**Background**
A research group is preparing a small magnetosphere satellite with long folding antenna booms. Before flight it must rehearse and measure their deployment in an assembly hall. It needs a ground test rig for three five-link folding booms: a tilting trolley in place of the satellite's body, with floor stands under the boom tips. Two rigs are built a year.

**Goals**
- Carry the booms 120 degrees apart, with root hinges 287 mm from the satellite's axis, as on the satellite.
- Swing all three folded booms together from upright to radial, and back, in under 20 s each way. They must land gently and stay put if power fails.
- Release each boom to unfold to at least 11 m from the axis. The hall's overhead off-loader carries the links meanwhile.
- Carry a 0.3 kg instrument at each tip.
- Read every hinge angle on one boom. The other two need only move like it and weigh about the same.
- Tilt the table through 90 degrees by hand with the folded booms upright, against 240 N m, with at most 100 N at the hand. It must hold at any angle.

**Constraints**
- Folded and radial, with stands: inside a 7 m circle. Folded and upright: under a 4.2 m ceiling. Unfolded: at most 15 m from the axis.
- At most 220 kg in all, rolled by hand over a painted floor with small steps, and levelled where it stands.
- 24 V supply from a separate console; the drive may draw 240 W.
- Clean indoor hall, a few runs a day, no open grease on the booms.
- Cost aim: 40,000 euros a rig, bought parts included.
- The maker is a prototype workshop of welders and machinists. It can't bore two bearings in line across a welded frame a metre wide, and there is no money for press or mould tools.

## Design

**What the booms ask of everything else**

Five links must reach 11 m from roots at 0.29 m, so each needs about 2.15 m between pivots. The ceiling and the 15 m limit would allow nearly 3 m, but the weight moment grows with the square of the length. I take 2400 mm tubes, which give 2472 mm between pivots and a tip 12.7 m out.

A folded pack weighs about 5 kg, with its middle 1.27 m from the root. Level, it asks 5 x 9.81 x 1.27 + 0.3 x 9.81 x 2.57 = 70 N m, or 210 N m for three. At the 15 m limit this would be about 300 N m.

**Five tubes in a stack**

The links fold in a zigzag, one above the other at a pitch of 38 mm, so a pack is 182 mm deep over its tubes. The tubes are 30 x 1 mm. When the winch lifts a level pack, the lowest tube carries about 64 N m just past its root plug: 64,000 / 639 mm³ = 100 MPa.

Three carbon booms would be simplest to match, but only one has to be instrumented. That one gets bought carbon tubes; the other two get drawn 7075 tube, which serves the cost aim.

Each fold is a fork and a tongue on a 6 mm shaft midway between two tubes, so the links stack when shut and line up when open. Two torsion springs give 1.6 N m shut and 0.64 N m open, against 0.2 N m of latch and friction. A vane damper of 20 N m s/rad sets the pace: at most 1.6 / 20 = 0.08 rad/s, or 5 degrees a second. A spring leaf drops over a pin when the fold is open. The bushes are dry composite, so there is no open grease.

A strap from the fifth link to a pin on the first holds the pack shut. A 24 V pin puller frees the carbon boom; hand plungers free the others.

**One winch or three motors**

A gear motor at each root would need 70 N m, its own brake and driver, and control to keep three in step. One central winch with three cords keeps them together mechanically and costs less. A cord only pulls, however, and an upright pack leans inward by about 3.4 N m. Two root springs of 3.8 mm wire give 13.3 N m there and push it out past centre.

With springs and cord friction the drum needs an estimated 248 N m. The motor gives 1.6 x 236 x 0.7 = 264 N m. The start ramp adds 3 x 2.7 = 8 N m, which the 290 N m at the driver's 10 A limit covers with 13% to spare. The spring brake must hold at most 248 / 236 = 1.05 N m at the motor, so 2 N m is a fair rating to order.

The 4 mm cords run from grooves of 30 mm radius on the drum, round bronze sheaves under the plate, up through hollow pedestals to a 30 mm quadrant on each root. The weight alone asks 70 / 0.03 = 2.3 kN of each cord; springs and friction bring it to 248 / 3 / 0.03 = 2.8 kN at the drum. A cord breaks at 12.5 kN. If one cord snags and takes the whole 290 N m peak, it sees 9.7 kN. The 15 mm root shaft then bears about 4,850 N x 32 mm / 330 mm³ = 470 MPa. That decides 42CrMo4 with a yield of 750 MPa, and only a shallow flat for the set screw.

The winch runs at 25 degrees a second, but creeps at 3 within 12 degrees of either end. With ramps of 10 degrees/s², a stroke takes about 13 s.

**Tilting a top-heavy table by hand**

A plain lever would have to be 2.4 m long to keep the hand force at 100 N. The brief asks for a drive by hand, so a motor is out. A bought self-locking 60:1 worm gearbox, rated 400 N m, does it with a 160 mm crank: 240 / (60 x 0.35 x 0.16) = 71 N. The winch hangs below the tilt axis, where its weight works against that of the packs.

Rigid bearings would need boring in line across 1080 mm, which the workshop can't do. Spherical plain bearings on 30 mm trunnions line themselves up instead. Each seat is bored once its lug is welded to its own small shoe.

Four turnbuckle stays and a lock pin brace the level table. A switch sees the pin's tip only when the table is level and the pin is home; otherwise the winch stays braked.

**A base that doesn't tip**

Trolley, table and booms weigh about 152 kg. Turned over, 240 N m moves their common centre of gravity by 240 / (152 x 9.81) = 0.16 m. The jacks stand at least 0.36 m out, so the base is wide enough.

At two rigs a year, frames are laser-cut sheet and sawn box section, welded. This asks for straight saw cuts, flat seams and holes finished in jigs, but for no press or mould tools. The side frames are boxes of 3 mm sheet; solid arms would cost mass. The hub plate is 18 mm aluminium with pockets 11 mm deep between the booms, which saves about 6.5 kg.

One castor design with a 125 mm wheel and a screw jack in its nose serves the trolley and all three stands.

**Stands for 31 N**

A tip stand carries only about 70 N m / 2.27 m = 31 N. A light tripod of 5 kg on levelling screws would bear that, but would have to be carried. All three stands therefore roll on castors, at about 21 kg each. Their trays are open in the middle; floors with only a hole for the post would add 0.7 kg to each. All three have sliding posts that clamp by a screw.

**Milled hinges, turned fittings**

Forks, tongues, knuckles and brackets are milled from 7075 blocks. Bush seats that face each other are reamed in one pass. Fork and tongue pockets have 5.5 mm corners, which a 10 mm cutter reaches. Tube plugs leave 0.15 mm all round for glue and have two cross pins at each joint.

**Leads that follow the folds**

The carbon boom has five potentiometers and four fold switches. Its harness is tied to the tubes and makes a free loop of 30 mm radius beside each fold. Winch leads meet on a board in a side box, and two separate leads run to the console.

**Building and servicing it**

The side frames are joined by bolted rails. The winch is lifted into the cradle, its drum through the beam; its housing then slides up from below, and comes off the same way for service. The cradle drops onto the columns, and the plate follows. Packs are hinged on the bench from the fifth link down, then lowered into their brackets. Once the packs are in, the cords are trimmed by a nut at each root.

**Check against the brief**

- Three booms, 120 degrees apart, roots at 287 mm: met.
- Swing in under 20 s: met, about 13 s. Gentle landing at 3 degrees a second: to be tested.
- Stays put without power: holding is met by a spring brake of 2 N m against 1.05, a rating that the model doesn't name yet and the order must; a power cut at full speed is to be tested.
- Reach of 11 to 15 m: met by the booms' length, 12.7 m. Unfolding to it is missed until the second lines named below are worked out.
- 0.3 kg at each tip: met for the swing. Unfolding is missed until the second lines named below are worked out, and is then to be tested with the off-loader.
- Hinge angles on one boom: met, five of five.
- Booms alike in mass and motion: to be weighed and tested.
- Tilt of 90 degrees against 240 N m: met, 71 N at the crank, self-locking.
- 7 m circle: met, about 6.0 m. Ceiling: met folded and upright, about 3.7 m. Opening in step, however, fold 4 rises to 1.14 + 2 x 2.47 = 6.1 m. The buyer must say what height is free there; if it is less, folds 3 and 4 need a catch, not in the model yet, that holds them until 1 and 2 are open.
- 220 kg: not yet shown. I estimate 152 + 3 x 21 = 215 kg without cords and leads. That is 37 kg over my own budget of 178 kg and only 5 kg under the limit, so cords and leads must be added to the sum and the rig must be weighed.
- Rolling and levelling: met for the trolley and all three stands by castors and jacks. The trolley's four wheels bear 100 kg each against 152 kg in all, and each jack lifts its corner 17 mm. Floor steps are to be tested.
- 24 V and 240 W for the drive: met, at the driver's 10 A limit.
- No open grease on the booms: met.
- A few runs a day: the cords' life isn't shown. They bend round a drum only 15 times their diameter, so their fatigue life must be worked out and a date set for changing them.
- 40,000 euros: not costed, so parts and hours must be priced before release. Aluminium booms, hand tilt, one winch and welded frames serve it.

Some weak spots stay open. An open boom can't bear its own weight, so each fold and tip must hang on a second, slack line as well, whose weight the off-loader has to balance. The links swing up and over as they open, so a trial must show that no slack line catches on them. At fold 1 the spare 0.44 N m acts over 9.9 m, so the off-loader must be trimmed to about 4.5 g at the tip. Only the dampers' settings keep the folds in step. The need for second lines is missed: the model that follows doesn't have them, which holds up its release. Their seats on the fold shafts and tips, their slack and their weight have to be worked out with the hall's off-loader. The winch's trip is in the model, but must be tried on a held cord before release. A snagged cord has little reserve: 12.5 kN against 9.7. The driver therefore trips at 1.5 A over what the booms' angle asks: 2.8 + 0.15 x 290 / 30 = 4.25 kN. The lifting eyes are for the plate with its booms, 40 kg, not the whole rig. Left in the plate they would invite someone to lift all of it, so they come loose in a marked box and are screwed in only while the plate is unbolted. They are three DIN 580 M8 eye bolts, which the model's parts leave out, so they must be ordered separately.

design.py (build123d, millimetres) builds the pieces and their assembly, and ends with product, the parts list, where each made piece names the folder of its shop programs. Part 1 of 5:

FILE: design.py
"""Ground test rig for three five-link folding satellite booms, on a tilting trolley, with three tip stands."""
import math
from collections import defaultdict, namedtuple
from math import acos, asin, atan2, cos, degrees, hypot, radians, sin, sqrt, tan

from build123d import *


PX, NX, PY, NY, UP, DOWN = (1, 0, 0), (-1, 0, 0), (0, 1, 0), (0, -1, 0), (0, 0, 1), (0, 0, -1)
ON, UNDER = (Align.CENTER, Align.CENTER, Align.MIN), (Align.CENTER, Align.CENTER, Align.MAX)
BOTH = (-1, 1)
THIRDS = (0, 120, 240)
COARSE = {2.5: 0.45, 3: 0.5, 4: 0.7, 5: 0.8, 6: 1, 8: 1.25, 10: 1.5, 12: 1.75, 16: 2}  # ISO 261 pitches
LEAD_IN = 0.3  # chamfer at the mouth of reamed holes
DRILL_POINT = 118
DOWEL_PRESS = 0.02  # undersize of the reamers for pressed m6 dowels

# A hole: its mouth, direction, diameter and depth; kind is drill, flat, ream or tap; core is the depth of a tap drill that runs on through; edge is a reamed mouth's chamfer.
Bore = namedtuple("Bore", "at way d depth kind blind pitch core edge", defaults=("drill", False, None, None, LEAD_IN))


def polar(r, angle):
    return r * cos(radians(angle)), r * sin(radians(angle))


# ---- Bought units, by their data sheets
WHEEL_D = 125  # diameter over the tread
WHEEL_W = 38  # tread width
WHEEL_HUB = 46  # hub length, between the fork's cheeks
WHEEL_BORE = 15  # bore for the axle
WHEEL_ROLLERS = 0  # rollers, 0 for a plain bush
WHEEL_SEAT = 24  # bearing's outside diameter
WHEEL_BOSS = 35  # hub diameter
WHEEL_RIM = 99  # diameter under the tread
WHEEL_WALL = 4.1  # thickness of web, ribs and rim
WHEEL_RIBS = 6  # ribs a side
PARALLEL_KEY_B = 8  # width
PARALLEL_KEY_H = 7  # height
PARALLEL_KEY_L = 50  # length over the round ends
PARALLEL_KEY_CHAMFER = 0.3  # chamfer of the long edges
INDEX_PLUNGER_D = 10  # body's thread
INDEX_PLUNGER_PITCH = 1  # thread pitch, fine
INDEX_PLUNGER_PIN = 5  # pin diameter, hardened, -0.02 to -0.05
INDEX_PLUNGER_TRAVEL = 5  # the pin stands out by, and draws back by
INDEX_PLUNGER_THREAD = 17  # thread length under the hexagon
INDEX_PLUNGER_AF = 13  # hexagon across flats
INDEX_PLUNGER_HEX = 6  # hexagon height
INDEX_PLUNGER_KNOB = 21  # knob diameter
INDEX_PLUNGER_KNOBH = 20  # knob height
EXTERNAL_CIRCLIP_T = 1.2  # ring thickness
EXTERNAL_CIRCLIP_LUG = 4.4  # height of the lugs, across the ring
EXTERNAL_CIRCLIP_B = 3  # ring's width opposite the gap
EXTERNAL_CIRCLIP_HOLE = 2  # plier holes
EXTERNAL_CIRCLIP_WIDE = 4  # width of a lug, along the ring
EXTERNAL_CIRCLIP_GROOVE = 23.9  # groove diameter
EXTERNAL_CIRCLIP_GAP = 4.2  # gap between the lugs, fitted
SHOULDER_SCREW_D = 10  # shoulder diameter, h8
SHOULDER_SCREW_L = 20  # shoulder length, +0.25 / 0
SHOULDER_SCREW_M = 8  # thread, major diameter
SHOULDER_SCREW_PITCH = 1.25  # thread pitch
SHOULDER_SCREW_B = 13  # thread length below the shoulder, neck included
SHOULDER_SCREW_NECK = 6.25  # neck diameter between thread and shoulder
SHOULDER_SCREW_NECKW = 2.8  # neck length, without thread
SHOULDER_SCREW_RELIEF = 2  # grinding relief under the head, where the shoulder doesn't guide
SHOULDER_SCREW_HEAD = 16  # head diameter
SHOULDER_SCREW_K = 7  # head height
SHOULDER_SCREW_HEX = 5  # hexagon socket, across flats
SHOULDER_SCREW_SOCKET = 4.2  # socket depth
BALL_PLUNGER_D = 8  # thread
BALL_PLUNGER_L = 16  # body length, without the ball
BALL_PLUNGER_NOSE = 4.5  # ball diameter
BALL_PLUNGER_S = 1.5  # stroke; the ball stands out as far
BALL_PLUNGER_SLOT = 1.2  # screwdriver slot's width
BALL_PLUNGER_DEEP = 1.5  # depth of the slot

# ---- Main sizes
PAD, PAD_T = 130, 5  # floor pads under the trolley's jacks
TRACK_X, TRACK_Y = 410, 570  # castor swivels from the centre
FLOOR_PADS = [(350, -605, 7), (-451, -585, -15), (-448, 538, 20), (372, 545, 60)]  # x, y, turn
CASTOR_HEADINGS = {(1, -1): 50, (-1, -1): 25, (-1, 1): 45, (1, 1): 50}
LEAD_PLUGS, PLUG_R = [(-630, 1050), (-575, 1050)], 14  # where the leads end on the floor
TILT_Z, TILT_RANGE = 880, 90
PLATE, PLATE_T, PLATE_CLIP, PLATE_Z = 760, 18, 55, 1030
BOOMS = {"A": 270, "B": 30, "C": 150}  # A is the carbon boom
LINKS = 5
TUBE_D, TUBE_WALL, TUBE_L, TUBE_PITCH = 30, 1, 2400, 38
TUBE_START, LINK_Z = 360, 1123  # inner end of the tubes; axis of the lowest
TUBE_END = TUBE_START + TUBE_L
PEDESTAL_R, ROOT_R, ROOT_Z, ROOT_RANGE = 275, 287, 1140, 90
TIP_R = 2852
REST_Z = LINK_Z - TUBE_D / 2

# ---- Castor with a jack in its nose; z = 0 under the jack's foot, the wheel trails toward +x
TRAIL, AXLE_Z, JACK_X = 55, 63.5, -50
YOKE_T, CROWN_T, YOKE_GAP, YOKE_TOP, YOKE_KNEE, YOKE_FRONT, YOKE_BACK, YOKE_EYE = 4, 6, 47, 146, 131, -22, 30, 17
YOKE_W = YOKE_GAP + 2 * YOKE_T
WEB_H, WEB_T, WEB_Z = 36, 3, 100
JACK_NUT, JACK_NUT_Z = 30, 82
JACK_D, JACK_HEAD_D, JACK_HEAD_Z, JACK_HEAD_H, JACK_TIP_D = 16, 24, 114, 18, 10
JACK_AF, JACK_HEX_H = 19, 8  # hexagon for a spanner, which turns the jack under load
TOMMY_D, TOMMY_L, TOMMY_Z = 6, 45, JACK_HEAD_Z + 5
FOOT_D, FOOT_H, FOOT_RIM, FOOT_CONE = 60, 15, 4, 9
FOOT_FLOOR, FOOT_BORE, FOOT_PIN, FOOT_PIN_Z = 4, JACK_TIP_D + 0.2, (3, 8), 11.5  # the foot stands still while the screw's tip turns in it
JACK_THREAD_Z = FOOT_H + 1
SOCKET_Z, SOCKET_H = 160, 80
JACK_LIFT = SOCKET_Z - JACK_HEAD_Z - JACK_HEAD_H  # until its head would catch the frame as the castor swivels
STEM_BUSH = (20, 23, 16.5, 30, 1.5)  # ISO 3547 bore, seat, length, flange, wall
STEM_COLLAR_D, STEM_SPIGOT_D = 32, 16
STEM_TOP = SOCKET_Z + SOCKET_H + STEM_BUSH[4] + 0.6
CAP_H, CAP_THREAD, CAP_L, CAP_SLOT, CAP_SLOT_DEPTH = 4, 10, 14, 2, 1.5
AXLE_HOLE, AXLE_PLAY, AXLE_GROOVE = 15.2, 0.6, (12, 1.35)  # groove for DIN 6799 12
STEM_HOLES = [Bore((0, 0, STEM_TOP), DOWN, CAP_THREAD, 17, "tap", True)]
JACK_NUT_HOLES = [Bore((0, 0, JACK_NUT / 2), DOWN, JACK_D, JACK_NUT, "tap")]
JACK_HOLES = [Bore((0, JACK_HEAD_D / 2, TOMMY_Z), NY, TOMMY_D - DOWEL_PRESS, JACK_HEAD_D, "ream")]
FOOT_HOLES = [Bore((JACK_HEAD_D / 2, 0, FOOT_PIN_Z), NX, FOOT_PIN[0] - DOWEL_PRESS / 2, FOOT_PIN[1], "ream")]

# ---- Side frames, rails and columns
SKIN, SIDE_GAP = 3, 50.2  # sheet of the box, whose neck is tacked round its own column and a shim
SIDE_W = SIDE_GAP + 2 * SKIN
ARM_LOW, ARM_TOP = PAD_T + SOCKET_Z, PAD_T + SOCKET_Z + SOCKET_H
NECK_X, NECK_TOP, HAUNCH_R = 58, 664, 245
ARCH_R, ARCH_ANGLE, ARCH_FLAT = 400, 23, 10
BREATHER_D, BREATHER_AT = 8, (-88, 290)  # vents the welded box, in its inner cheek
BOSS_L, BOSS_W, BOSS_CORNER = 60, 60, 16
ARM_END = TRACK_X - BOSS_L / 2
RIM_L, RIM_W, RIM_T = 124, 64, 6
COLUMN, COLUMN_Z = (100, 50, 3), 525
COLUMN_BOLTS = [(s * 33, z) for s in BOTH for z in (556, 636)]
VENT_X, VENT_L, VENT_H = 29, 24, 5  # two notches under the column's head
HEAD_L, HEAD_W, HEAD_T, HEAD_Z, HEAD_Y = 120, 96, 8, 834, 551  # plate on the column
KNEE_W, KNEE_H, KNEE_T = 38, 60, 6
RAIL_X, RAIL_Z, RAIL_D, RAIL_WALL = 348, 205, 40, 2
RAIL_PAD = (58, 72)  # doubles the cheek under each rail's bolt
RAIL_SPAN = 2 * TRACK_Y - SIDE_W
PLUG_D, LONG_PLUG, LONG_PLUG_OUT, SHORT_PLUG, SHORT_PLUG_OUT, RAIL_SCREW = 35.6, 115, 75, 40, 4, 20
RAIL_L = RAIL_SPAN - LONG_PLUG_OUT - SHORT_PLUG_OUT
SPACER_D, SPACER_WALL = 20, 3
PLUG_HOLES = [Bore((0, 0, 0), UP, 12, 28, "tap", True)]
LONG_PLUG_HOLES = [Bore((PLUG_D / 2, 0, LONG_PLUG_OUT + RAIL_SCREW), NX, 8, 18, "tap", True)]
RAIL_HOLES = [Bore((RAIL_D / 2, 0, RAIL_SCREW), NX, 8.4, 4)]
CRUSH_D, CRUSH_WALL = 16, 3  # sleeves that carry the bolts through the column
COLUMN_HOLES = [Bore((x, -COLUMN[1] / 2, z - COLUMN_Z), PY, CRUSH_D + 0.2, COLUMN[1]) for x, z in COLUMN_BOLTS]

# ---- Tilt bearings and cradle
JOURNAL_D = 30
TILT_BEARING_D, TILT_BALL_D, TILT_BALL_W, TILT_RACE_W = 47, 40.7, 22, 18  # ISO 12240-1 spherical plain bearing GE 30, which lines itself up
LUG_SEAT_DEPTH, LUG_SHOULDER_D, TILT_END_PLAY = (TILT_BALL_W + TILT_RACE_W) / 2, 42, 0.3
LUG_Y, LUG_T, LUG_W, LUG_EYE = 540, 25, 60, 18
SHOE_L, SHOE_W, SHOE_T = 100, 70, 8
SHOE_BOLTS = [(a * 39, b * 24) for a in BOTH for b in BOTH]
LUG_DROP = TILT_Z - HEAD_Z - HEAD_T - SHOE_T
LOCK_R, LOCK_D, LOCK_L, LOCK_KNOB, LOCK_DRAW = 40, 20, 78, (24, 16), 66
LOCK_PLAY, LOCK_NECK_R, LOCK_FLARE = 0.2, 8.7, 40  # the neck takes the ball plunger's ball
STOP_COLLAR, STOP_TIP, STOP_SHANK, STOP_ROOT = (26, 29), 8, LUG_T - 1, 0.5  # the stop pin's collar is shut in between lug and stop plate
STOP_THREAD, STOP_STUD, STOP_WASHER = 16, 28, (17, 30, 3)  # a lock nut draws the collar against the lug
PIN_HOLE_EDGE = 1  # clears the root of the stop pin's collar
LOCK_HOLES = [polar(LOCK_R, 90), polar(LOCK_R, 90 + TILT_RANGE)]
BEAM, BEAM_Z, BEAM_NEAR = (100, 80, 3), 745, 470
BEAM_TOP = BEAM_Z + BEAM[1]
BEAM_PORT = 82  # for the winch
BEAM_HOLES = [Bore((0, s * BEAM[1] / 2, 0), (0, -s, 0), BEAM_PORT, BEAM[2]) for s in (1, -1)]
END_BOX, END_BOX_TOP = (100, 60, 3), 932
TILT_SWITCH, TILT_SWITCH_PITCH, TILT_SWITCH_GAP = (12, 70), 1, 1.5  # in the end box; it sees the lock pin's tip only with the cradle level and the pin home
TILT_SWITCH_Y = LOCK_L + TILT_SWITCH_GAP - LUG_Y - LUG_T / 2
END_BOX_HOLES = [Bore((0, -END_BOX[1] / 2, TILT_Z + LOCK_R - BEAM_TOP), PY, TILT_SWITCH[0] + 0.5, END_BOX[2]),
                 Bore((0, END_BOX[1] / 2, TILT_Z + LOCK_R - BEAM_TOP), NY, TILT_SWITCH[0], END_BOX[2], "tap", pitch=TILT_SWITCH_PITCH)]
END_W, END_T, END_TOP = 120, 10, 938
TRUNNION_PLATE_H, TRUNNION_PLATE_T = 2 * (END_TOP - TILT_Z), 8
TRUNNION_BOLTS = [(a * 47, b * 42) for a in BOTH for b in BOTH]
TRUNNION_DOWELS, TRUNNION_DOWEL = [(40, s * 16) for s in BOTH], (6, 16)
CHANNEL = (50, 40, 3)  # web, flange, wall
FRAME_X, FRAME_Y, FRAME_TOP = 376, 346, PLATE_Z - PLATE_T  # backs of the side and end channels
FRAME_LOW = FRAME_TOP - CHANNEL[0]
UPRIGHT = (100, 100, 3)
UPRIGHT_Y = FRAME_Y + CHANNEL[1] - UPRIGHT[1] / 2
FLANGE_LINE, PLATE_BOLT, PLATE_DOWEL = 19, 220, 110
BEAM_FAR = UPRIGHT_Y + UPRIGHT[1] / 2  # here the beam ends at its upright, which leaves room for the worm gearbox
TRUNNION_Y, DRIVE_TRUNNION_Y = (end + END_T + TRUNNION_PLATE_T for end in (BEAM_NEAR, BEAM_FAR))
TRUNNION_D, TRUNNION_END, SHOULDER_Y = 40, 555, LUG_Y - LUG_T / 2 - TILT_END_PLAY
WORM_Y, WORM_SLOPE = 430, 30  # inner face of the worm gearbox; its shaft slopes down, away from the frame
WORM_RATIO, WORM_CENTRES, WORM_D, WORM_L, WORM_SHAFT_D, WORM_SQUARE = 60, 63, 24, 50, 18, 12
WORM_CASE, WORM_BARREL, WORM_HUB_D, WORM_WHEEL_W, WORM_WHEEL_ARC = (124, 60), (48, 140), 48, 20, 120  # case and barrel: diameter, length
WORM_SCREWS = [polar(35, 45 + WORM_SLOPE + 90 * k) for k in range(4)]  # ISO 5211 F07
WORM_KEY_Z = WORM_Y + WORM_CASE[1] / 2 - DRIVE_TRUNNION_Y
STOP_PLATE_R, STOP_PLATE_T = 46, 8
CRANK_AT, CRANK_R, CRANK_SET, CRANK_HUB, CRANK_ARM, CRANK_GRIP = 180, 160, 30, (30, 20), (18, 10), (22, 90)  # the arm is set outward to clear the column
CRANK_RANGE = TILT_RANGE * WORM_RATIO
WORM_CASE_HOLES = [Bore((*at, WORM_CASE[1]), DOWN, 8, 13, "tap", True) for at in WORM_SCREWS]
STOP_PLATE_HOLES = [Bore((0, LOCK_R, STOP_PLATE_T), DOWN, LOCK_D + LOCK_PLAY, STOP_PLATE_T, "ream")]
TRUNNION_PLATE_HOLES = [Bore((*at, TRUNNION_PLATE_T), DOWN, d, TRUNNION_PLATE_T, "ream") for d, places in ((LOCK_D + LOCK_PLAY, LOCK_HOLES), (TRUNNION_DOWEL[0] + 0.05, TRUNNION_DOWELS)) for at in places]
LUG_HOLES = [Bore((0, 0, LUG_T), DOWN, LUG_SHOULDER_D, LUG_T), Bore((0, LOCK_R, LUG_T), DOWN, LOCK_D, LUG_T, "ream")]
LUG_SEAT = Bore((0, 0, 0), UP, TILT_BEARING_D - 0.02, LUG_SEAT_DEPTH, "ream")
LUG_PLUNGER = Bore((-LUG_EYE - 2, LOCK_R, LUG_T / 2), PX, BALL_PLUNGER_D, 11, "tap")
END_CHANNEL_HOLES = [Bore((side * CHANNEL[0] / 2, FLANGE_LINE, s * PLATE_BOLT), (-side, 0, 0), d, CHANNEL[2]) for s in BOTH for side, d in ((1, 11), (-1, 18))]
SIDE_CHANNEL_HOLES = END_CHANNEL_HOLES + [Bore((CHANNEL[0] / 2, FLANGE_LINE, PLATE_DOWEL), NX, 8.2, CHANNEL[2])]

# ---- Stays
STAY_FOOT = (282, TRACK_Y, 250)  # seat of the lower clevis
SEAT_D, SEAT_H = 24, 26
SHIM_T = 1  # peeled, a leaf for each 10 degrees, until the tight clevis points at its ear
SEAT_TOP = STAY_FOOT[2] - SHIM_T
EAR_L, EAR_W, EAR_T, EAR_REACH, EAR_Y = 42, 36, 10, 22, 328
EAR_Z = {1: 965, -1: 947}  # right and left
EAR_X = {1: FRAME_X + EAR_REACH, -1: UPRIGHT[0] / 2 + EAR_REACH}  # the right stays take the frame's corners, the left ones its uprights
CLEVIS_D, CLEVIS_H, CLEVIS_AF, CLEVIS_SLOT, CLEVIS_FLOOR, CLEVIS_PIN_Z, CLEVIS_THREAD, CLEVIS_STUD = 32, 31, 28, 14.6, 6, 19, 12, 24
STAY_ROD_D, STAY_THREAD, STAY_THREAD_L, STAY_EYE_D, STAY_PIN_D = 14, 16, 105, 24, 10
BUCKLE_D, BUCKLE_L, BUCKLE_NUT, BUCKLE_AT, BUCKLE_FREE, BUCKLE_TURNS = 32, 200, 24, 385, 30, 10
BUCKLE_LOCK, BUCKLE_LOCK_OFF = (24, 8), -360 * (BUCKLE_TURNS + 1)  # lock nut: across flats, height; the degrees that it is backed off
STAY_RISE = {s: z - STAY_FOOT[2] - 2 * CLEVIS_PIN_Z for s, z in EAR_Z.items()}
STAY_RUN = {s: hypot(x - STAY_FOOT[0], EAR_Y - STAY_FOOT[1]) for s, x in EAR_X.items()}
STAY_L = {s: hypot(STAY_RUN[s], STAY_RISE[s]) for s in BOTH}
LOWER_ROD_L, UPPER_ROD_L = BUCKLE_AT - BUCKLE_FREE, round(STAY_L[1] - BUCKLE_AT - BUCKLE_FREE)
STAY_SWING, STAY_CROSS, STAY_PIN_DRAW = {1: 80.8, -1: -135.1}, 1.4, 32
CLEVIS_HOLES = [Bore((0, CLEVIS_AF / 2, CLEVIS_PIN_Z), NY, STAY_PIN_D + 0.2, CLEVIS_AF)]
UPPER_STRIP_HOLES = [Bore((STAY_FOOT[0], 0, SEAT_TOP - 1), DOWN, SEAT_D + 0.2, 9)]

# ---- Winch in the black unit
HOUSING_D, HOUSING_WALL, HOUSING_Z, HOUSING_H = 200, 10, 380, 345
FIN_PITCH, FIN_GAP, FIN_DEPTH, FIN_START, FINS = 24, 15, 7, 20, 6
HOUSING_FLAT, HOUSING_SCREW_R = 98, 95
REGISTER_D, REGISTER_H = 182, 6  # bored in both ends of the tube
COVER_T, COVER_DOME_D, COVER_DOME_H, COVER_WALL, SPIGOT_H = 5, 170, 12, 3, 4
MOUNT_T, MOUNT_BOLT_R = 6, 76
MOUNT_ANGLES, LEAD_PORT, LEAD_PORT_X = (30, 150, 210, 330), 14, -70
FLANGE_Z, FLANGE_T = BEAM_Z - MOUNT_T, 18  # top of the motor flange
GEAR_FACE = FLANGE_Z - FLANGE_T
GEAR_PILOT, GEAR_PILOT_H, GEAR_SCREW_R, GEAR_COLLAR_D, GEAR_SHAFT_D, GEAR_SHAFT_L = 80, 4, 50, 35, 25, 62  # face of a 115 mm planetary gearbox
GEAR_SCREWS, GEAR_SCREW_SINK = [polar(GEAR_SCREW_R, 45 + 90 * k) for k in range(4)], 10.5
GEARBOX, MOTOR, BRAKE, ENCODER = (115, 160), (86, 125), (76, 35), (50, 25)  # diameter and length
KEY_W, KEY_L, KEY_DEPTH, KEYWAY_DEPTH = PARALLEL_KEY_B, PARALLEL_KEY_L, 4, 3.3  # DIN 6885
KEYWAY_TO = GEAR_SHAFT_D / 2 + KEYWAY_DEPTH
GEAR_KEY_Z, DRUM_KEY_Z = 33, 29
COUPLING_D, COUPLING_L, COUPLING_Z = 40, 114, 5
BALL_BEARING = (25, 47, 12, 32)  # 6005: bore, outside, width, inner ring
QUILL_D, QUILL_BORE, QUILL_H, QUILL_FOOT_D, QUILL_FOOT_T, QUILL_PILOT, QUILL_SPIGOT = 54, 43, 168, 80, 6, 50, 8
QUILL_SCREWS = [polar(33, 45 + 90 * k) for k in range(4)]
QUILL_SEAT = BALL_BEARING[1] - 0.02  # N7
CORD_D = 4  # 7 x 19 galvanised aircraft cable, 12.5 kN against 2.8 kN in use
GROOVE_R, GROOVE_FLARE = 2.25, 20  # round root of the cord's grooves, and the slope of each flank
DRUM_R, SHEAVE_R, QUADRANT_R = 30, 32, 30  # radii to the middle of the cord
DRUM_Z, DRUM_D, DRUM_W, CORD_STEP = 785, 68, 44, 12  # each cord has its own groove and winds on half a turn at most
SWAGE_BALL, SWAGE_D, SWAGE_L = 9.6, 6, 8.5  # ball and shank on the cord's inner end, MS20664
BALL_POCKET, BALL_POCKET_DEPTH, BALL_OFFSET = 15, 9, 2.85
CORD_STUD_D, CORD_STUD_SWAGE, CORD_STUD_OUT, CORD_THREAD, CORD_TRIM = 6.35, 32, 16, 6, 3  # stud on the outer end, whose nut trims each cord's length either way
GUARD_D, GUARD_BORE, GUARD_SKIRT, GUARD_LIP, GUARD_WINDOW, GUARD_SCREW_Z = 76, 70, 36, 2, 16, -30  # keeps slack cords in their grooves and fingers out
QUILL_TOP = FLANGE_Z + QUILL_H
DRUM_SEAT = QUILL_TOP - DRUM_Z
SHEAVE_DROP, SHEAVE_D, SHEAVE_W, SHEAVE_BORE = 46, 72, 10, 10
SHEAVE_RUN = SHEAVE_BORE + 0.05
CORD_Z = FRAME_TOP - SHEAVE_DROP - SHEAVE_R
CORD_LEVELS = {key: CORD_Z + (k - 1) * CORD_STEP for k, key in enumerate(BOOMS)}
CORD_SKEW = degrees(asin(DRUM_R / (ROOT_R - QUADRANT_R)))
GUARD_H = CORD_Z + DRUM_W / 2 - QUILL_TOP
WINCH_RANGE = ROOT_RANGE * QUADRANT_R / DRUM_R
HANGER_L, HANGER_W, HANGER_T, HANGER_GAP, HANGER_CHEEK, HANGER_EYE = 44, 60, 8, 10.6, 9.4, 11
HANGER_SCREWS = [(s * 14, s * 22) for s in BOTH]
HANGER_OUT = HANGER_GAP / 2 + HANGER_CHEEK
HANGER_AT = Pos(ROOT_R - QUADRANT_R, 0) * Rot(0, 0, -CORD_SKEW) * Pos(-SHEAVE_R, 0)
KEEP_T, KEEP_W, KEEP_LIP, KEEP_SCREW, KEEP_TAIL, KEEP_ANGLE = 3, 16, 18, 14, 21, 300  # its lip lies across the sheave's rim
KEEP_KNEE = SHEAVE_D / 2 + 1 - KEEP_T
KEEP_HOLES = [(0, 8.4), (-KEEP_SCREW, 4.5)]
INLINE_D, INLINE_L, INLINE_AT = 10, 60, (100, 45)  # connector in each root switch's lead, under the plate
TILT_INLINE_AT = (-BEAM[0] / 2, -300, 800)  # the same in the tilt switch's lead, on the beam's side
BOX_D, BOX_BORE, BOX_L, BOX_FLOOR, BOX_FLAT, BOX_X, BOX_Z = 90, 70, 92, 8, 42, -28, 612
SADDLE_W, SADDLE_H, SADDLE_T, SADDLE_SCREW, WIRE_PORT = 38, 124, 8, 53, 25
PORT_LINER, LEAD_LINER = (WIRE_PORT - 0.1, 22, 28), (LEAD_PORT - 0.1, 11.5, FLANGE_T + MOUNT_T + 2)  # outside, bore, length; the leads pass with their plugs on
BOX_Y = -(HOUSING_FLAT + SADDLE_T + BOX_FLAT)
LID_T, LID_SCREW_R, BOARD_D, BOARD_T, BOARD_SCREW_R, STANDOFF_H = 6, 40, 66, 1.6, 28, 6
LID_ANGLES = (30, 150, 270)
GLAND_THREAD = 20
HOUSING_TOP_HOLES = [Bore((*polar(HOUSING_SCREW_R, a), HOUSING_H), DOWN, 5, 12, "tap", True) for a in MOUNT_ANGLES]
HOUSING_LOW_HOLES = [Bore((*polar(HOUSING_SCREW_R, a), 0), UP, 5, 13, "tap", True) for a in MOUNT_ANGLES]
HOUSING_SIDE_HOLES = [Bore((0, -HOUSING_FLAT, BOX_Z - HOUSING_Z + s * SADDLE_SCREW), PY, 5, 8.2, "tap") for s in BOTH] + [Bore((0, -HOUSING_FLAT, BOX_Z - HOUSING_Z), PY, WIRE_PORT, 10)]
COVER_HOLES = [Bore((*polar(HOUSING_SCREW_R, a), -COVER_T), UP, 5.5, COVER_T) for a in MOUNT_ANGLES]
FLANGE_HOLES = ([Bore((*polar(HOUSING_SCREW_R, a), 0), DOWN, 5.5, FLANGE_T - SPIGOT_H) for a in MOUNT_ANGLES] + [Bore((*polar(MOUNT_BOLT_R, a), 0), DOWN, 8, FLANGE_T, "tap") for a in MOUNT_ANGLES]
                + [Bore((*at, 0), DOWN, 6, FLANGE_T - GEAR_PILOT_H - 1, "tap") for at in QUILL_SCREWS] + [Bore((*at, 0), DOWN, 11, FLANGE_T) for at in GEAR_SCREWS]
                + [Bore((LEAD_PORT_X, 0, 0), DOWN, LEAD_PORT, FLANGE_T)])
FLANGE_SUNK_HOLES = [Bore((*at, 0), DOWN, 17.5, GEAR_SCREW_SINK, "flat", True) for at in GEAR_SCREWS]
QUILL_HOLES = [Bore((*at, 0), UP, 6.6, QUILL_FOOT_T) for at in QUILL_SCREWS] + [Bore((-QUILL_D / 2, 0, DRUM_Z + DRUM_KEY_Z - FLANGE_Z), PX, 8, 9)]
GEARBOX_HOLES = [Bore((*at, 0), DOWN, 10, 16, "tap", True) for at in GEAR_SCREWS]
COUPLING_HOLES = [Bore((-COUPLING_D / 2, 0, z - COUPLING_Z), PX, 5, 8, "tap") for z in (GEAR_KEY_Z, DRUM_Z + DRUM_KEY_Z - GEAR_FACE)]
DRUM_HOLES = [Bore((*polar(-DRUM_D / 2, a), CORD_LEVELS[key] - DRUM_Z), (*polar(1, a), 0), BALL_POCKET, BALL_POCKET_DEPTH, "drill", True) for key, a in BOOMS.items()]
WINDOW_ANGLE = degrees(asin(4 * DRUM_R / (GUARD_D + GUARD_BORE))) - CORD_SKEW
GUARD_HOLES = ([Bore((*polar(GUARD_D / 2, a + WINDOW_ANGLE), CORD_LEVELS[key] - QUILL_TOP), (*polar(-1, a + WINDOW_ANGLE), 0), GUARD_WINDOW, 5) for key, a in BOOMS.items()]
               + [Bore((GUARD_D / 2, 0, GUARD_SCREW_Z), NX, 5, 11.5, "tap")])
HANGER_HOLES = ([Bore((*at, 0), DOWN, 6.6, HANGER_T) for at in HANGER_SCREWS]
                + [Bore((0, -HANGER_OUT, -SHEAVE_DROP), PY, SHEAVE_BORE, HANGER_CHEEK, "ream"), Bore((0, HANGER_GAP / 2, -SHEAVE_DROP), PY, 8, HANGER_CHEEK, "tap")])
HANGER_KEEP_HOLE = Bore((polar(-KEEP_SCREW, KEEP_ANGLE)[0], HANGER_OUT, polar(-KEEP_SCREW, KEEP_ANGLE)[1] - SHEAVE_DROP), NY, 4, HANGER_CHEEK, "tap")
BOX_HOLES = [Bore((*polar(LID_SCREW_R, a), BOX_L), DOWN, 4, 8, "tap", True) for a in LID_ANGLES] + [Bore((0, BOX_FLAT, -BOX_X), NY, WIRE_PORT, 10), Bore((0, 0, 0), UP, GLAND_THREAD, BOX_FLOOR, "tap", pitch=1.5)]
LID_HOLES = [Bore((*polar(LID_SCREW_R, a), 0), UP, 4.5, LID_T) for a in LID_ANGLES] + [Bore((*polar(BOARD_SCREW_R, a), -SPIGOT_H), UP, 3, 6.5, "tap", True) for a in LID_ANGLES]
SADDLE_HOLES = [Bore((0, s * SADDLE_SCREW, SADDLE_T), DOWN, 5.5, SADDLE_T) for s in BOTH]

# ---- Pedestals and the fittings of the hub plate
PEDESTAL_D, PEDESTAL_H, PEDESTAL_BORE, PEDESTAL_SQUARE, PEDESTAL_FLANGE = 70, 60, 44, 76, 6
PEDESTAL_SPIGOT = (50, 5)  # H7/f7
PEDESTAL_SCREWS = [(a * 31, b * 31) for a in BOTH for b in BOTH]
BRACKET_SCREWS = [(a * 20, b * 20) for a in BOTH for b in BOTH]
PEDESTAL_DOWEL = (-30, 0)
BLOCK_L, BLOCK_W, BLOCK_H, BLOCK_WALL, BLOCK_RIB, BLOCK_SCREW = 110, 44, 24, 5, 36, 20
CORNER_CLIP, BAY_R = 16, 4.5
EDGE_BLOCKS = [(352, -110, 0), (-352, -110, 180), (110, 355, 90), (-110, 355, 90)]  # x, y and the way the wall faces
CORNER_BLOCKS = [(322, -322, 135), (-322, -322, 45)]
EYE_R, EYES = 345, (90, 210, 330)  # tapped for three loose lifting eyes, which lift only the plate with its booms, 40 kg
TAB_L, TAB_W, TAB_H, TAB_LIP, TAB_LIP_T = 24, 20, 16, 4, 3
TAB_Z = -8
HOLLOW_R, HOLLOW_DEPTH, HOLLOW_RIB, HOLLOW_CORNER = 320, 11, 110, 20  # the plate's underside is pocketed between the booms
CENTRE_HOLES = [polar(25, 45 + 90 * k) for k in range(4)]
PLATE_BOLTS = [(a * PLATE_BOLT, b * (FRAME_Y + FLANGE_LINE)) for a in BOTH for b in BOTH] + [(a * (FRAME_X - FLANGE_LINE), b * PLATE_BOLT) for a in BOTH for b in BOTH]
PLATE_DOWELS = [(s * (FRAME_X - FLANGE_LINE), -s * PLATE_DOWEL) for s in BOTH]


def spot(frame, x=0.0, y=0.0, z=0.0):
    """A point of a frame, in its parent's coordinates."""
    return tuple((frame * Pos(x, y, z)).position)


def aim(frame, way):
    """A direction of a frame, in its parent's coordinates."""
    return tuple((Vector(spot(frame, *way)) - frame.position).normalized())


PEDESTALS = [Rot(0, 0, a) * Pos(PEDESTAL_R, 0) for a in BOOMS.values()]
PEDESTAL_HOLES = ([Bore((*at, 0), UP, 6.6, PEDESTAL_FLANGE) for at in PEDESTAL_SCREWS] + [Bore((*at, PEDESTAL_H), DOWN, 5, 12, "tap", True) for at in BRACKET_SCREWS]
                  + [Bore((*PEDESTAL_DOWEL, 0), UP, 4.1, 6, "drill", True)])
BLOCK_HOLES = [Bore((-2, s * BLOCK_SCREW, BLOCK_WALL), DOWN, 5.5, BLOCK_WALL) for s in BOTH]
TAB_HOLES = [Bore((TAB_L, 0, TAB_Z), NX, 6.6, TAB_L)]
PLATE_HOLES = ([Bore(spot(p), DOWN, PEDESTAL_SPIGOT[0], PLATE_T, "ream") for p in PEDESTALS]
               + [Bore(spot(p, *at), DOWN, 6, PLATE_T, "tap") for p in PEDESTALS for at in PEDESTAL_SCREWS]
               + [Bore(spot(p, *PEDESTAL_DOWEL), DOWN, 4 - DOWEL_PRESS / 2, 8, "ream", True) for p in PEDESTALS]
               + [Bore(spot(Pos(x, y) * Rot(0, 0, a), *h.at[:2]), DOWN, 5, PLATE_T, "tap") for x, y, a in EDGE_BLOCKS + CORNER_BLOCKS for h in BLOCK_HOLES]
               + [Bore((*polar(EYE_R, a), 0), DOWN, 8, PLATE_T, "tap") for a in EYES]
               + [Bore((*at, 0), DOWN, 5, 10, "tap", True) for at in CENTRE_HOLES]
               + [Bore((*at, 0), DOWN, 10, PLATE_T, "tap") for at in PLATE_BOLTS]
               + [Bore((*at, -PLATE_T), UP, 8 - DOWEL_PRESS, 12, "ream", True) for at in PLATE_DOWELS]
               + [Bore(spot(Rot(0, 0, a) * HANGER_AT, *at, -PLATE_T), UP, 6, 10, "tap", True) for a in BOOMS.values() for at in HANGER_SCREWS])
PLATE_EDGE_HOLES = [Bore((*polar(PLATE / 2, a), TAB_Z), (*polar(-1, a), 0), 6, 13, "tap", True) for a in range(0, 360, 90)]

# ---- Fold hinge: pivot on the y axis; each half has its tube toward -x and below the pivot
OFFSET = TUBE_PITCH / 2
HINGE_BACK, HINGE_LOW, HINGE_EYE, HINGE_WALL, HINGE_FLOOR, LEDGE_END, POCKET_R = 36, 34, 13, 5, 8, 20, 5.5
THROAT_Z, THROAT_R = -20, 10.5
FORK_W, FORK_GAP, FORK_SHORT, TONGUE_W, TONGUE_GAP = 52, 44, 7, 41.8, 32.8
TONGUE_LEAD_IN = 0.6
SPIGOT_D, SPIGOT_L, SPIGOT_BORE, CROSS_PIN_D = 27.7, 40, 23, 3  # 0.15 of glue all round
CROSS_PINS = (12, 30)  # from each end of a tube
FOLD_BUSH, ROOT_BUSH = (6, 8, 4, 12, 1), (15, 17, 9, 23, 1)  # ISO 3547
Coil = namedtuple("Coil", "wire r turns pitch legs wound")  # wound: degrees from free to the pose drawn
FOLD_SPRING = Coil(1.8, 17, 6.5, 2.1, (26, 26), 300)  # a pair gives 1.6 N m shut and 0.64 open, where latch and friction take 0.2
ROOT_SPRING = Coil(3.8, 18.5, 4.75, 4.2, (48, 39), 10)  # a pair gives 1.3 N m level and 13.3 upright, against 3.4 of weight past centre
HINGE_POCKETS = [(HINGE_BACK - HINGE_WALL, -FOLD_SPRING.r - FOLD_SPRING.wire / 2), (LEDGE_END, HINGE_FLOOR - HINGE_LOW)]  # back and floor
ROOT_ARBOR = (29, ROOT_BUSH[0] + 0.2, 23.8)  # outside, bore, length
DAMPER_D, DAMPER_BORE, DAMPER_L, DAMPER_LEVER, DAMPER_EYE = 28, 6.2, 32.4, 0.8, 3.9  # with levers of steel strip; it is also the fold springs' arbor
DAMPER_COLLAR = 2  # drawn out of each lever's eye, as a seat on its pin
ANCHOR_D, ANCHOR_L = 4, {"tongue": 40, "fork": 50}  # a pin across each half holds the damper's lever and the springs' legs
ANCHOR_AT = (-23, (FOLD_SPRING.wire + ANCHOR_D) / 2 + 0.2 - FOLD_SPRING.r)
FOLD_SPRING_Y = DAMPER_LEVER + FOLD_SPRING.wire / 2 + 0.1
LEAF_T, LEAF_W, LEAF_SCREWS, LEAF_HEEL, LEAF_KNEE, LEAF_TIP, LEAF_ANGLE, LEAF_BEND = 0.5, 12, (36, 43), 47, 6, 20, 30, 2  # from the catch hole; the tip stands 10 clear for a finger
LEAF_ROOT, LEAF_LIFT = 32, 5  # where it leaves the screw heads, and the degrees that free the pin
CATCH_X, CATCH_D, CATCH_H, CATCH_SHANK = 12, 5, 2.6, (4, 6)
CATCH_COLLAR = (7, 0.3)  # the latched leaf presses on it
DETENT_H, DETENT_SLOPE = 1.4, 35  # the roots' pins are cones, so that the winch draws the leaves off them
STOP_Z, SWITCH_Y, SWITCH_L, SWITCH_GAP = HINGE_FLOOR / 2 - HINGE_LOW, 14.5, 18, 0.3  # the switches see aluminium to 0.5 mm
POT_D, POT_H, POT_EAR, POT_SCREW_R, POT_ROTOR_D = 32, 16, 2, 21, 12
POT_SCREWS = [polar(POT_SCREW_R, a) for a in (205, 245)]
STUB_D, STUB_L, STUB_FLAT = 5.97, 10, 2  # D-shaped shaft end for the potentiometer
SHAFT_PLAY, SHAFT_HEAD, NECK_DEPTH = 0.03, 2, 0.5
SPOOL_W = 3  # groove in each fold shaft's head for an off-loading line
SET_Y = (TONGUE_W + TONGUE_GAP) / 4
SPIGOT_HOLES = [Bore((-HINGE_BACK - SPIGOT_L, 0, -OFFSET), PX, SPIGOT_BORE, SPIGOT_L, "flat", True)] + [Bore((-HINGE_BACK - x, SPIGOT_D / 2, -OFFSET), NY, CROSS_PIN_D + 0.1, SPIGOT_D) for x in CROSS_PINS]
FORK_HOLES = ([Bore((0, FORK_W / 2, 0), NY, FOLD_BUSH[1], FORK_W, "ream"), Bore((-FORK_SHORT, 0, STOP_Z), NX, 4, 11, "tap", True),
               Bore((-FORK_SHORT, SWITCH_Y, STOP_Z), NX, 4, 13, "tap", pitch=0.5, core=HINGE_BACK - FORK_SHORT)]
              + [Bore((CATCH_X - x, 0, -HINGE_LOW), UP, 3, 7, "tap", True) for x in LEAF_SCREWS]
              + [Bore((x, s * FORK_W / 2, z), (0, -s, 0), 3, (FORK_W - FORK_GAP) / 2, "tap") for x, z in POT_SCREWS for s in BOTH]
              + [Bore((ANCHOR_AT[0], s * FORK_W / 2, ANCHOR_AT[1]), (0, -s, 0), ANCHOR_D + 0.1, (FORK_W - FORK_GAP) / 2) for s in BOTH] + SPIGOT_HOLES)
TONGUE_HOLES = [Bore((0, TONGUE_W / 2, 0), NY, FOLD_BUSH[0], TONGUE_W, "ream"), Bore((-CATCH_X, 0, -HINGE_LOW), UP, CATCH_SHANK[0], HINGE_FLOOR, "ream"),
                Bore((HINGE_EYE, SET_Y, 0), NX, 2.5, 10.5, "tap"), *[Bore((ANCHOR_AT[0], s * TONGUE_W / 2, ANCHOR_AT[1]), (0, -s, 0), ANCHOR_D + 0.1, (TONGUE_W - TONGUE_GAP) / 2) for s in BOTH]] + SPIGOT_HOLES
TUBE_HOLES = [Bore((x, TUBE_D / 2, 0), NY, CROSS_PIN_D + 0.1, TUBE_D) for end in CROSS_PINS for x in (end, TUBE_L - end)]

# ---- Root hinge: pivot on the y axis, the boom toward +x
BRACKET_X, BRACKET_LOW, BRACKET_T = PEDESTAL_R - ROOT_R, ROOT_Z - PLATE_Z - PEDESTAL_H, 10
BRACKET_W, BRACKET_CHEEK, BRACKET_HORN, BRACKET_PILOT = 80, 8, 31.5, 3
BRACKET_GAP = BRACKET_W - 2 * BRACKET_CHEEK
BRACKET_TOP, BRACKET_PILOT_D = BRACKET_T - BRACKET_LOW, PEDESTAL_BORE - 0.08
KNUCKLE_R, BLADE_T, WING_X, WING_END, BODY_X, BODY_W, BLADE_FILLET, KNUCKLE_FILLET = 32, 14, 27, 50, 46, 32, 6.5, 4.5
KNUCKLE_END, KNUCKLE_AXIS = TUBE_START - ROOT_R, LINK_Z - ROOT_Z
WING_TOP = -ROOT_SPRING.r - ROOT_SPRING.wire / 2
RELIEF_ARC, RELIEF_DEPTH = (203, 247), 5  # the rim on each side of this relief trips the root switch 12 degrees from either stop, and covers it fully for the last 8
GROOVE_ARC = (16, RELIEF_ARC[0])  # the cord's groove runs out into the relief
ROOT_SWITCH, ROOT_SWITCH_GAP = (5, 30), 0.4  # diameter and length; it is sure of aluminium to 0.8 mm
ROOT_FLAT, ROOT_FLAT_L, ROOT_FLAT_R = 0.4, 10, 2  # shallow seat for the set screw, with round ends
STOW_R, STOW_ARC, STOW_BOSS_W, STOW_BOSS_END = 26.5, (160, 183), 10, BRACKET_GAP / 2 - 0.5  # boss on the knuckle, in which a plunger locks the upright pack
STOW_THREAD, STOW_PITCH, STOW_PIN, STOW_STROKE, STOW_PLAY, STOW_HEX, STOW_KNOB = 8, 1, 5, 5, 0.3, (10, 4), (16, 9)
STOW_HOLE, STOW_AT = (polar(STOW_R, STOW_ARC[1] + lift) for lift in (0, ROOT_RANGE))
CORD_PORT, CORD_PORT_X = 10, -28  # passes the cord's ball
ROOT_STOP_X, ROOT_SWITCH_Y, ROOT_CATCH_Z, ROOT_SET_SINK, ROOT_SET_ANGLE = 18, 4.6, -26, 14, 210
ROOT_SET_WAY = Vector(cos(radians(ROOT_SET_ANGLE)), 0, sin(radians(ROOT_SET_ANGLE)))
ROOT_ARBOR_Y = (BLADE_T + BRACKET_GAP - 2 * ROOT_BUSH[4]) / 4  # midway between the blade and a bush's flange
ROOT_SPRING_Y = [s * ROOT_ARBOR_Y + ROOT_SPRING.turns * ROOT_SPRING.pitch / 2 for s in BOTH]
BRACKET_HOLES = ([Bore((0, BRACKET_W / 2, 0), NY, ROOT_BUSH[1], BRACKET_W, "ream"), Bore((0, -BRACKET_W / 2, ROOT_CATCH_Z), PY, CATCH_SHANK[0], BRACKET_CHEEK, "ream"),
                  Bore((ROOT_STOP_X, 0, -BRACKET_LOW), UP, 6, BRACKET_T, "tap"), Bore((0, ROOT_SWITCH_Y, -BRACKET_LOW - BRACKET_PILOT), UP, ROOT_SWITCH[0], BRACKET_T + BRACKET_PILOT, "tap", pitch=0.5),
                  Bore((CORD_PORT_X, 0, -BRACKET_LOW - BRACKET_PILOT), UP, CORD_PORT, BRACKET_T + BRACKET_PILOT),
                  Bore((STOW_AT[0], BRACKET_W / 2, STOW_AT[1]), NY, STOW_THREAD, BRACKET_CHEEK, "tap", pitch=STOW_PITCH)]
                 + [Bore((BRACKET_X + x, y, -BRACKET_LOW), UP, 5.5, BRACKET_T) for x, y in BRACKET_SCREWS]
                 + [Bore((ROOT_SPRING.r, y, -BRACKET_LOW), UP, ROOT_SPRING.wire + 0.1, BRACKET_T) for y in ROOT_SPRING_Y]
                 + [Bore((x, BRACKET_W / 2, z), NY, 3, BRACKET_CHEEK, "tap") for x, z in POT_SCREWS])
KNUCKLE_HOLES = [Bore((0, BLADE_T / 2, 0), NY, ROOT_BUSH[0], BLADE_T, "ream"), Bore((KNUCKLE_END + SPIGOT_L, 0, KNUCKLE_AXIS), NX, SPIGOT_BORE - 3, SPIGOT_L, "flat", True),
                 *[Bore((KNUCKLE_END + x, SPIGOT_D / 2, KNUCKLE_AXIS), NY, CROSS_PIN_D + 0.1, SPIGOT_D) for x in CROSS_PINS], Bore((QUADRANT_R, 0, -KNUCKLE_R), UP, 6.6, 51),
                 Bore(tuple(ROOT_SET_WAY * KNUCKLE_R), tuple(-ROOT_SET_WAY), 6, ROOT_SET_SINK, "drill", True), Bore(tuple(ROOT_SET_WAY * (KNUCKLE_R - ROOT_SET_SINK)), tuple(-ROOT_SET_WAY), 5, 13, "tap"),
                 *[Bore((x, -BRACKET_W / 2, ROOT_CATCH_Z), PY, 3, 7, "tap", True) for x in LEAF_SCREWS],
                 Bore((STOW_HOLE[0], STOW_BOSS_END, STOW_HOLE[1]), NY, STOW_PIN + STOW_PLAY, STOW_STROKE + 1, "ream", True)]

# ---- Rests, hold-down and tips
RING_L, RINGS = 10, (487, 672, 900, 1120, 1330, 2045, 2400, 2552)
SLEEVE_L, SLEEVES, TOP_SLEEVE = 34, (1275, 2480), 1568
RING_BORE = TUBE_D + 0.2
STRAP_R = {"A": 1640, "B": 1310, "C": 1240}
STRAP_T, STRAP_RING_D, STRAP_Y, STRAP_W, STRAP_EYE, STRAP_GAP = 4, 42, 30, 10, 8, 0.6
STRAP_BORE = TUBE_D + 0.3
COLLAR_T, COLLAR_EYE, RELEASE_THREAD, RELEASE_PIN, RELEASE_STROKE = 10, 9.5, 10, 5, 5
KEEPER_T, KEEPER_EYE, KEEPER_GAP, SLOT_FLARE = 6, 6, 1.6, 3  # collar and keeper funnel the strap in
PULLER_D, PULLER_L = 18, 55
COLLAR_HOLES = [Bore((STRAP_Y, 0, COLLAR_T), DOWN, RELEASE_THREAD, COLLAR_T, "tap", pitch=1)]
TIP_L, TIP_BODY_L, TIP_NECK_D, TIP_FLANGE_D, TIP_FLANGE_T, TIP_PCD = TIP_R - TUBE_END, 55, 14, 42, 6, 32
TIP_BORE, TIP_FLOOR = 20, 4
TIP_PIN_HOLES = [Bore((0, SPIGOT_D / 2, -z), NY, CROSS_PIN_D + 0.1, SPIGOT_D) for z in CROSS_PINS]
TIP_FLANGE_HOLES = TIP_PIN_HOLES + [Bore((*polar(TIP_PCD / 2, 45 + 90 * k), TIP_L), DOWN, 4, TIP_FLANGE_T, "tap") for k in range(4)]
PROBE_D, PROBE_L, PROBE_COLLAR, PROBE_T, PROBE_EYE = 28, 46, 6, 8, 12
PROBE_THREAD, PROBE_STUD = 8, 18
TAG_L, TAG_W, TAG_T, TAG_FLAT, TAG_SCREWS = 54, 40, 2, 13, (12, 28)
ISOLATOR_END_HOLES = [Bore((0, 0, TIP_BODY_L), DOWN, PROBE_THREAD, PROBE_STUD + 2, "tap", True)]
ISOLATOR_HOLES = TIP_PIN_HOLES + [Bore((TAG_FLAT, 0, z), NX, 3, 7.5, "tap", True) for z in TAG_SCREWS]
PROBE_HOLES = [Bore((PROBE_T / 2, 0, PROBE_L - PROBE_D / 2), NX, PROBE_EYE, PROBE_T)]
CONNECTOR_D, CONNECTOR_L = 16, 100
CONNECTOR_Y = (TUBE_D + CONNECTOR_D) / 2 - 1
CONNECTORS = [(1, 520), (2, 2610), (2, 1405), (3, 1526), (4, 1400)]  # link, inner end

# ---- Harness of the carbon boom; places are radii from the plate's centre
HARNESS_D, BUNDLE_ANGLE = 7, 15  # thin leads lie this far round the tube, in the nooks on each side of the harness
HARNESS_LIE = {1: ((620, 0), (790, -35), (1010, -55), (2220, -55), (2680, -15)),  # by link: place, and angle round the tube from +y
               2: ((440, 170), (1120, 145), (1225, 90), (1330, 30), (1405, 0), (1505, 0), (1640, -45), (1850, -55), (2220, -55), (2476, -30), (2610, 0)),
               3: ((440, 170), (1120, 145), (1225, 90), (1330, 30), (1526, 0), (1626, 0), (1850, 45), (2476, 45), (2680, 0)),
               4: ((440, 170), (487, 150), (580, 90), (672, 30), (850, -30), (1225, -30), (1400, 0), (1500, 0), (1640, -30), (2476, -30), (2680, 5)),
               5: ((440, 165), (580, 130), (900, 115), (1640, 115), (2400, 105), (2680, 135))}
HARNESS_TIES = {1: (790, 1010, 1225, 1480, 1850, 2220, 2476, 2680), 2: (440, 780, 1020, 1600, 1860, 2230, 2486), 3: (430, 790, 1010, 1430, 1850, 2220, 2476, 2680),
                4: (440, 780, 1215, 1600, 1860, 2230, 2486, 2690), 5: (430, 790, 1010, 1225, 1480, 1850, 2220, 2476, 2680)}
CONNECTOR_TIES = {1: (530, 610), 2: (2620, 2700)}  # on the two connectors from which a moving cable leaves

LEAD_TIES, RAIL_TIES, RAIL_TIE_ANGLE = (626, 634), (-493, -485), 135  # the hanging lead is tied under link 1 and, at these y, to the left rail
LEAD_BEND_R = 25  # of the hanging lead, at its ties
TIE_W, TIE_T, TIE_HEAD = 3.6, 1.2, (6.4, 6.2, 4.6)
LOOP_R, LOOP_Y, LOOP_LEAN = 30, 40, 15  # the harness turns beside each fold, leaning out over the potentiometer
LOOP_SET_BACK = 1.25  # of a loop's centre from the pivot, in radii: the harness stays slack round the potentiometer when the fold is latched

# ---- Grey tip stands: a corner and the cradle lie along x
GREY_STANDS = {"A": ((-3, -2638), 180, (320, 170, 210)), "B": ((2195, 1320), 300, (80, 290, 330)), "C": ((-2250, 1303), 244, (150, 280, 300))}  # place, turn, headings of the castors
TRAY_CORNER, TRAY_SIDE, TRAY_TUBE, TRAY_FLOOR_T, TRAY_HOLE = 262, 184, (20, 80, 1.5), 2, 220  # the hole passes the lowered post and saves 0.7 kg
CORNER_W, CORNER_T = 124, 8
TRAY_L = 2 * (TRAY_CORNER - (TRAY_SIDE - TRAY_TUBE[0] / 2) * cos(radians(60))) / sin(radians(60))
SOCKET_D, SOCKET_PLATE_W, SOCKET_PLATE_T = 40, 86, 6
SOCKET_BOLTS = [(a * 31, b * 25) for a in BOTH for b in BOTH]
SOCKET_R = TRAY_CORNER + CORNER_T + SOCKET_PLATE_T + SOCKET_D / 2
BRACE, BRACE_ANGLE = (50, 25, 1.5), 23
HUB_AF, HUB_H, HUB_SQUARE = 50, 90, 30.6
BRACE_SPREAD = TRAY_CORNER - HUB_AF / 2
BRACE_RISE = 2 * SOCKET_H + (BRACE_SPREAD - BRACE[0] / cos(radians(BRACE_ANGLE))) / tan(radians(BRACE_ANGLE))
HUB_TOP = SOCKET_Z + BRACE_RISE
POST, POST_L = (30, 30, 3), 620
CRADLE, CRADLE_L, CUSHION_T, HORN_H, HORN_T, GUSSET = (20, 30, 2), 240, 3, 52, 3, 28
POST_TOP = REST_Z - CUSHION_T - CRADLE[0]
CLAMP_Z, CLAMP_L = 16, 25  # below the top of the hub; length of the screw
GUIDE_SCREWS = [(a, z) for a in (60, 300) for z in (-20, -70)]  # their tips guide the post
HUB_HOLES = [Bore((-HUB_AF / 2, 0, -CLAMP_Z), PX, 8, 10, "tap")] + [Bore((*polar(HUB_AF / 2, a), z), (*polar(-1, a), 0), 6, 9.5, "tap") for a, z in GUIDE_SCREWS]

# ---- Standard parts: head or nut sizes by thread
CAP_HEAD = {4: 7, 5: 8.5, 6: 10, 8: 13, 10: 16}
HEX_HEAD = {6: (10, 4), 8: (13, 5.3), 10: (16, 6.4), 12: (18, 7.5)}


# ================================================================ Features
def outline(points, plane=Plane.XY):
    with BuildSketch(plane) as sketch:
        with BuildLine():
            Polyline(*points, close=True)
        make_face()
    return sketch.sketch


def turn(profile):
    """Revolves (radius, z) corners about the z axis."""
    revolve(outline(profile, Plane.XZ), Axis.Z)


def sleeve_profile(outside, bore, length, edge):
    r, R = bore / 2, outside / 2
    return [(r + edge, 0), (R - edge, 0), (R, edge), (R, length - edge), (R - edge, length), (r + edge, length), (r, length - edge), (r, edge)]


def lug(corners, r, centre=(0, 0), plane=Plane.XY):
    """Corners that run anticlockwise, closed by two tangents and an arc round an eye."""
    def touch(corner, side):
        x, y = corner[0] - centre[0], corner[1] - centre[1]
        return degrees(atan2(y, x) + side * acos(r / hypot(x, y)))
    start = touch(corners[-1], 1)
    arc = [Vector(centre) + Vector(polar(r, start + k * ((touch(corners[0], -1) - start) % 360) / 2)) for k in range(3)]
    with BuildSketch(plane) as sketch:
        with BuildLine():
            Polyline(arc[2], *corners, arc[0])
            ThreePointArc(*arc)
        make_face()
    return sketch.sketch


def cut_holes(holes):
    """Cuts Bores: threads at their major diameter, blind holes with the drill's point, reamed ones with a lead-in."""
    for hole in holes:
        r, depth = hole.d / 2, hole.depth
        side = [(r + hole.edge, 0), (r, hole.edge), (r, depth)] if hole.kind == "ream" else [(r, 0), (r, depth)]
        if hole.kind == "tap" and (hole.blind or hole.core):
            pitch = hole.pitch or COARSE[hole.d]
            side += [(r - pitch / 2, depth), (r - pitch / 2, hole.core or depth + 2 * pitch)]
        if hole.kind == "ream" and hole.blind:
            side += [(r - 0.1, depth), (r - 0.1, depth + 1)]
        point = side[-1][0] / tan(radians(DRILL_POINT / 2)) if hole.blind and hole.kind != "flat" else 0
        across = Plane(hole.at, z_dir=hole.way)
        section = Plane(hole.at, x_dir=across.x_dir, z_dir=-across.y_dir)
        revolve(outline([(0, -0.01), (side[0][0], -0.01), *side, (0, side[-1][1] + point)], section), Axis(hole.at, hole.way), mode=Mode.SUBTRACT)


def countersink(mouth, way, d, edge):
    """Chamfers a hole's mouth at 45 degrees."""
    with Locations(Plane(mouth, z_dir=way)):
        Cone(d / 2 + edge, d / 2 - 1, edge + 1, align=ON, mode=Mode.SUBTRACT)


def flange_seats(bush, gap):
    """Chamfers of one wall thickness on a fork's inner faces: they lead the bushes in and clear the bend under each flange."""
    for s in BOTH:
        countersink((0, s * gap / 2, 0), (0, s, 0), bush[1], bush[4])


def groove_section(root, r, flare, deep, z=0, plane=Plane.XZ):
    """Round at its root, with flanks that open by flare degrees each."""
    feet = [Vector(root + r, z) + Vector(polar(r, s * (90 + flare))) for s in BOTH]
    lips = [foot + Vector(polar(deep, s * flare)) for s, foot in zip(BOTH, feet)]
    with BuildSketch(plane) as sketch:
        with BuildLine():
            ThreePointArc(feet[0], (root, z), feet[1])
            Polyline(feet[1], lips[1], lips[0], feet[0])
        make_face()
    return sketch.sketch


def key_seat(shaft_d, z):
    with BuildSketch(Plane.YZ.offset(shaft_d / 2 - KEY_DEPTH)) as seat:
        with Locations((0, z)):
            SlotOverall(KEY_L, KEY_W, rotation=90)
    return seat.sketch


def box_section(size):
    w, h, wall = size
    with BuildSketch() as sketch:
        RectangleRounded(w, h, 2 * wall)
        RectangleRounded(w - 2 * wall, h - 2 * wall, wall, mode=Mode.SUBTRACT)
    return sketch.sketch


def box_tube(size, length, holes=()):
    with BuildPart() as tube:
        extrude(box_section(size), length)
        cut_holes(holes)
    return tube.part


def round_tube(d, wall, length, holes=()):
    with BuildPart() as tube:
        with BuildSketch():
            Circle(d / 2)
            Circle(d / 2 - wall, mode=Mode.SUBTRACT)
        extrude(amount=length)
        cut_holes(holes)
    return tube.part


def flat_plate(length, width, thickness, corner=0, cutouts=(), holes=()):
    """A rectangle about the origin on z = 0; cutouts are (diameter, centres)."""
    with BuildPart() as plate:
        with BuildSketch() as face:
            Rectangle(length, width)
            if corner:
                fillet(face.vertices(), corner)
            for d, centres in cutouts:
                with Locations(*centres):
                    Circle(d / 2, mode=Mode.SUBTRACT)
        extrude(amount=thickness)
        cut_holes(holes)
    return plate.part


def gusset(w, h, thickness, land=4):
    with BuildPart() as plate:
        extrude(outline([(0, 0), (0, -h), (land, -h), (w, -land), (w, 0)]), thickness, UP)
    return plate.part


def sleeve(outside, bore, length, edge=0.5):
    with BuildPart() as ring:
        turn(sleeve_profile(outside, bore, length, edge))
    return ring.part


def bent_strip(thickness, width, heel, knee, holes, radius, angle, tip):
    """Lies on z = 0 from x = -heel to the knee, where its tip is bent up; holes are (x, diameter)."""
    bend = Axis((knee, 0, thickness + radius), NY)
    with BuildPart() as strip:
        with BuildSketch():
            with Locations((knee, 0)):
                Rectangle(heel + knee, width, align=(Align.MAX, Align.CENTER))
            for x, d in holes:
                with Locations((x, 0)):
                    Circle(d / 2, mode=Mode.SUBTRACT)
        extrude(amount=thickness)
        end = strip.faces().sort_by(Axis.X)[-1]
        revolve(end, bend, angle)
        extrude(end.rotate(bend, angle), tip)
    return strip.part


# ================================================================ Castor
def make_castor_cheek():
    nose, top = JACK_X - JACK_NUT / 2, YOKE_TOP - YOKE_T / 2
    with BuildPart() as cheek:
        with BuildSketch() as side:
            add(lug([(YOKE_BACK, YOKE_KNEE), (YOKE_BACK, top), (YOKE_FRONT, top), (YOKE_FRONT, YOKE_KNEE), (nose, JACK_NUT_Z + JACK_NUT / 2), (nose, JACK_NUT_Z - JACK_NUT / 2 - 4)], YOKE_EYE, (TRAIL, AXLE_Z)))
            fillet(side.vertices().filter_by_position(Axis.Y, YOKE_KNEE, YOKE_KNEE + 1), 10)
            with Locations((TRAIL, AXLE_Z)):
                Circle(AXLE_HOLE / 2, mode=Mode.SUBTRACT)
        extrude(amount=YOKE_T)
    return cheek.part


def make_castor_crown():
    return flat_plate(YOKE_BACK - YOKE_FRONT, YOKE_GAP, CROWN_T, cutouts=[(STEM_SPIGOT_D + 0.2, [(-(YOKE_BACK + YOKE_FRONT) / 2, 0)])])


def make_castor_web():
    return flat_plate(YOKE_GAP, WEB_H, WEB_T)


def make_castor_stem():
    r, collar, spigot, seat = STEM_BUSH[0] / 2 - 0.02, STEM_COLLAR_D / 2, STEM_SPIGOT_D / 2, SOCKET_Z - STEM_BUSH[4]
    with BuildPart() as stem:
        turn([(0, YOKE_TOP - CROWN_T), (spigot - 0.5, YOKE_TOP - CROWN_T), (spigot, YOKE_TOP - CROWN_T + 0.5), (spigot, YOKE_TOP), (collar, YOKE_TOP), (collar, seat), (r, seat),
              (r, STEM_TOP - 1), (r - 0.5, STEM_TOP), (0, STEM_TOP)])
        cut_holes(STEM_HOLES)
    return stem.part


def stud_profile(d, length):
    """A threaded stud below z = 0, from its tip up to its relief."""
    root, relief = d / 2 - 0.75 * COARSE[d], round(2 * COARSE[d])
    return [(0, -length), (root, -length), (d / 2, d / 2 - root - length), (d / 2, -relief), (root, -relief), (root, 0)]
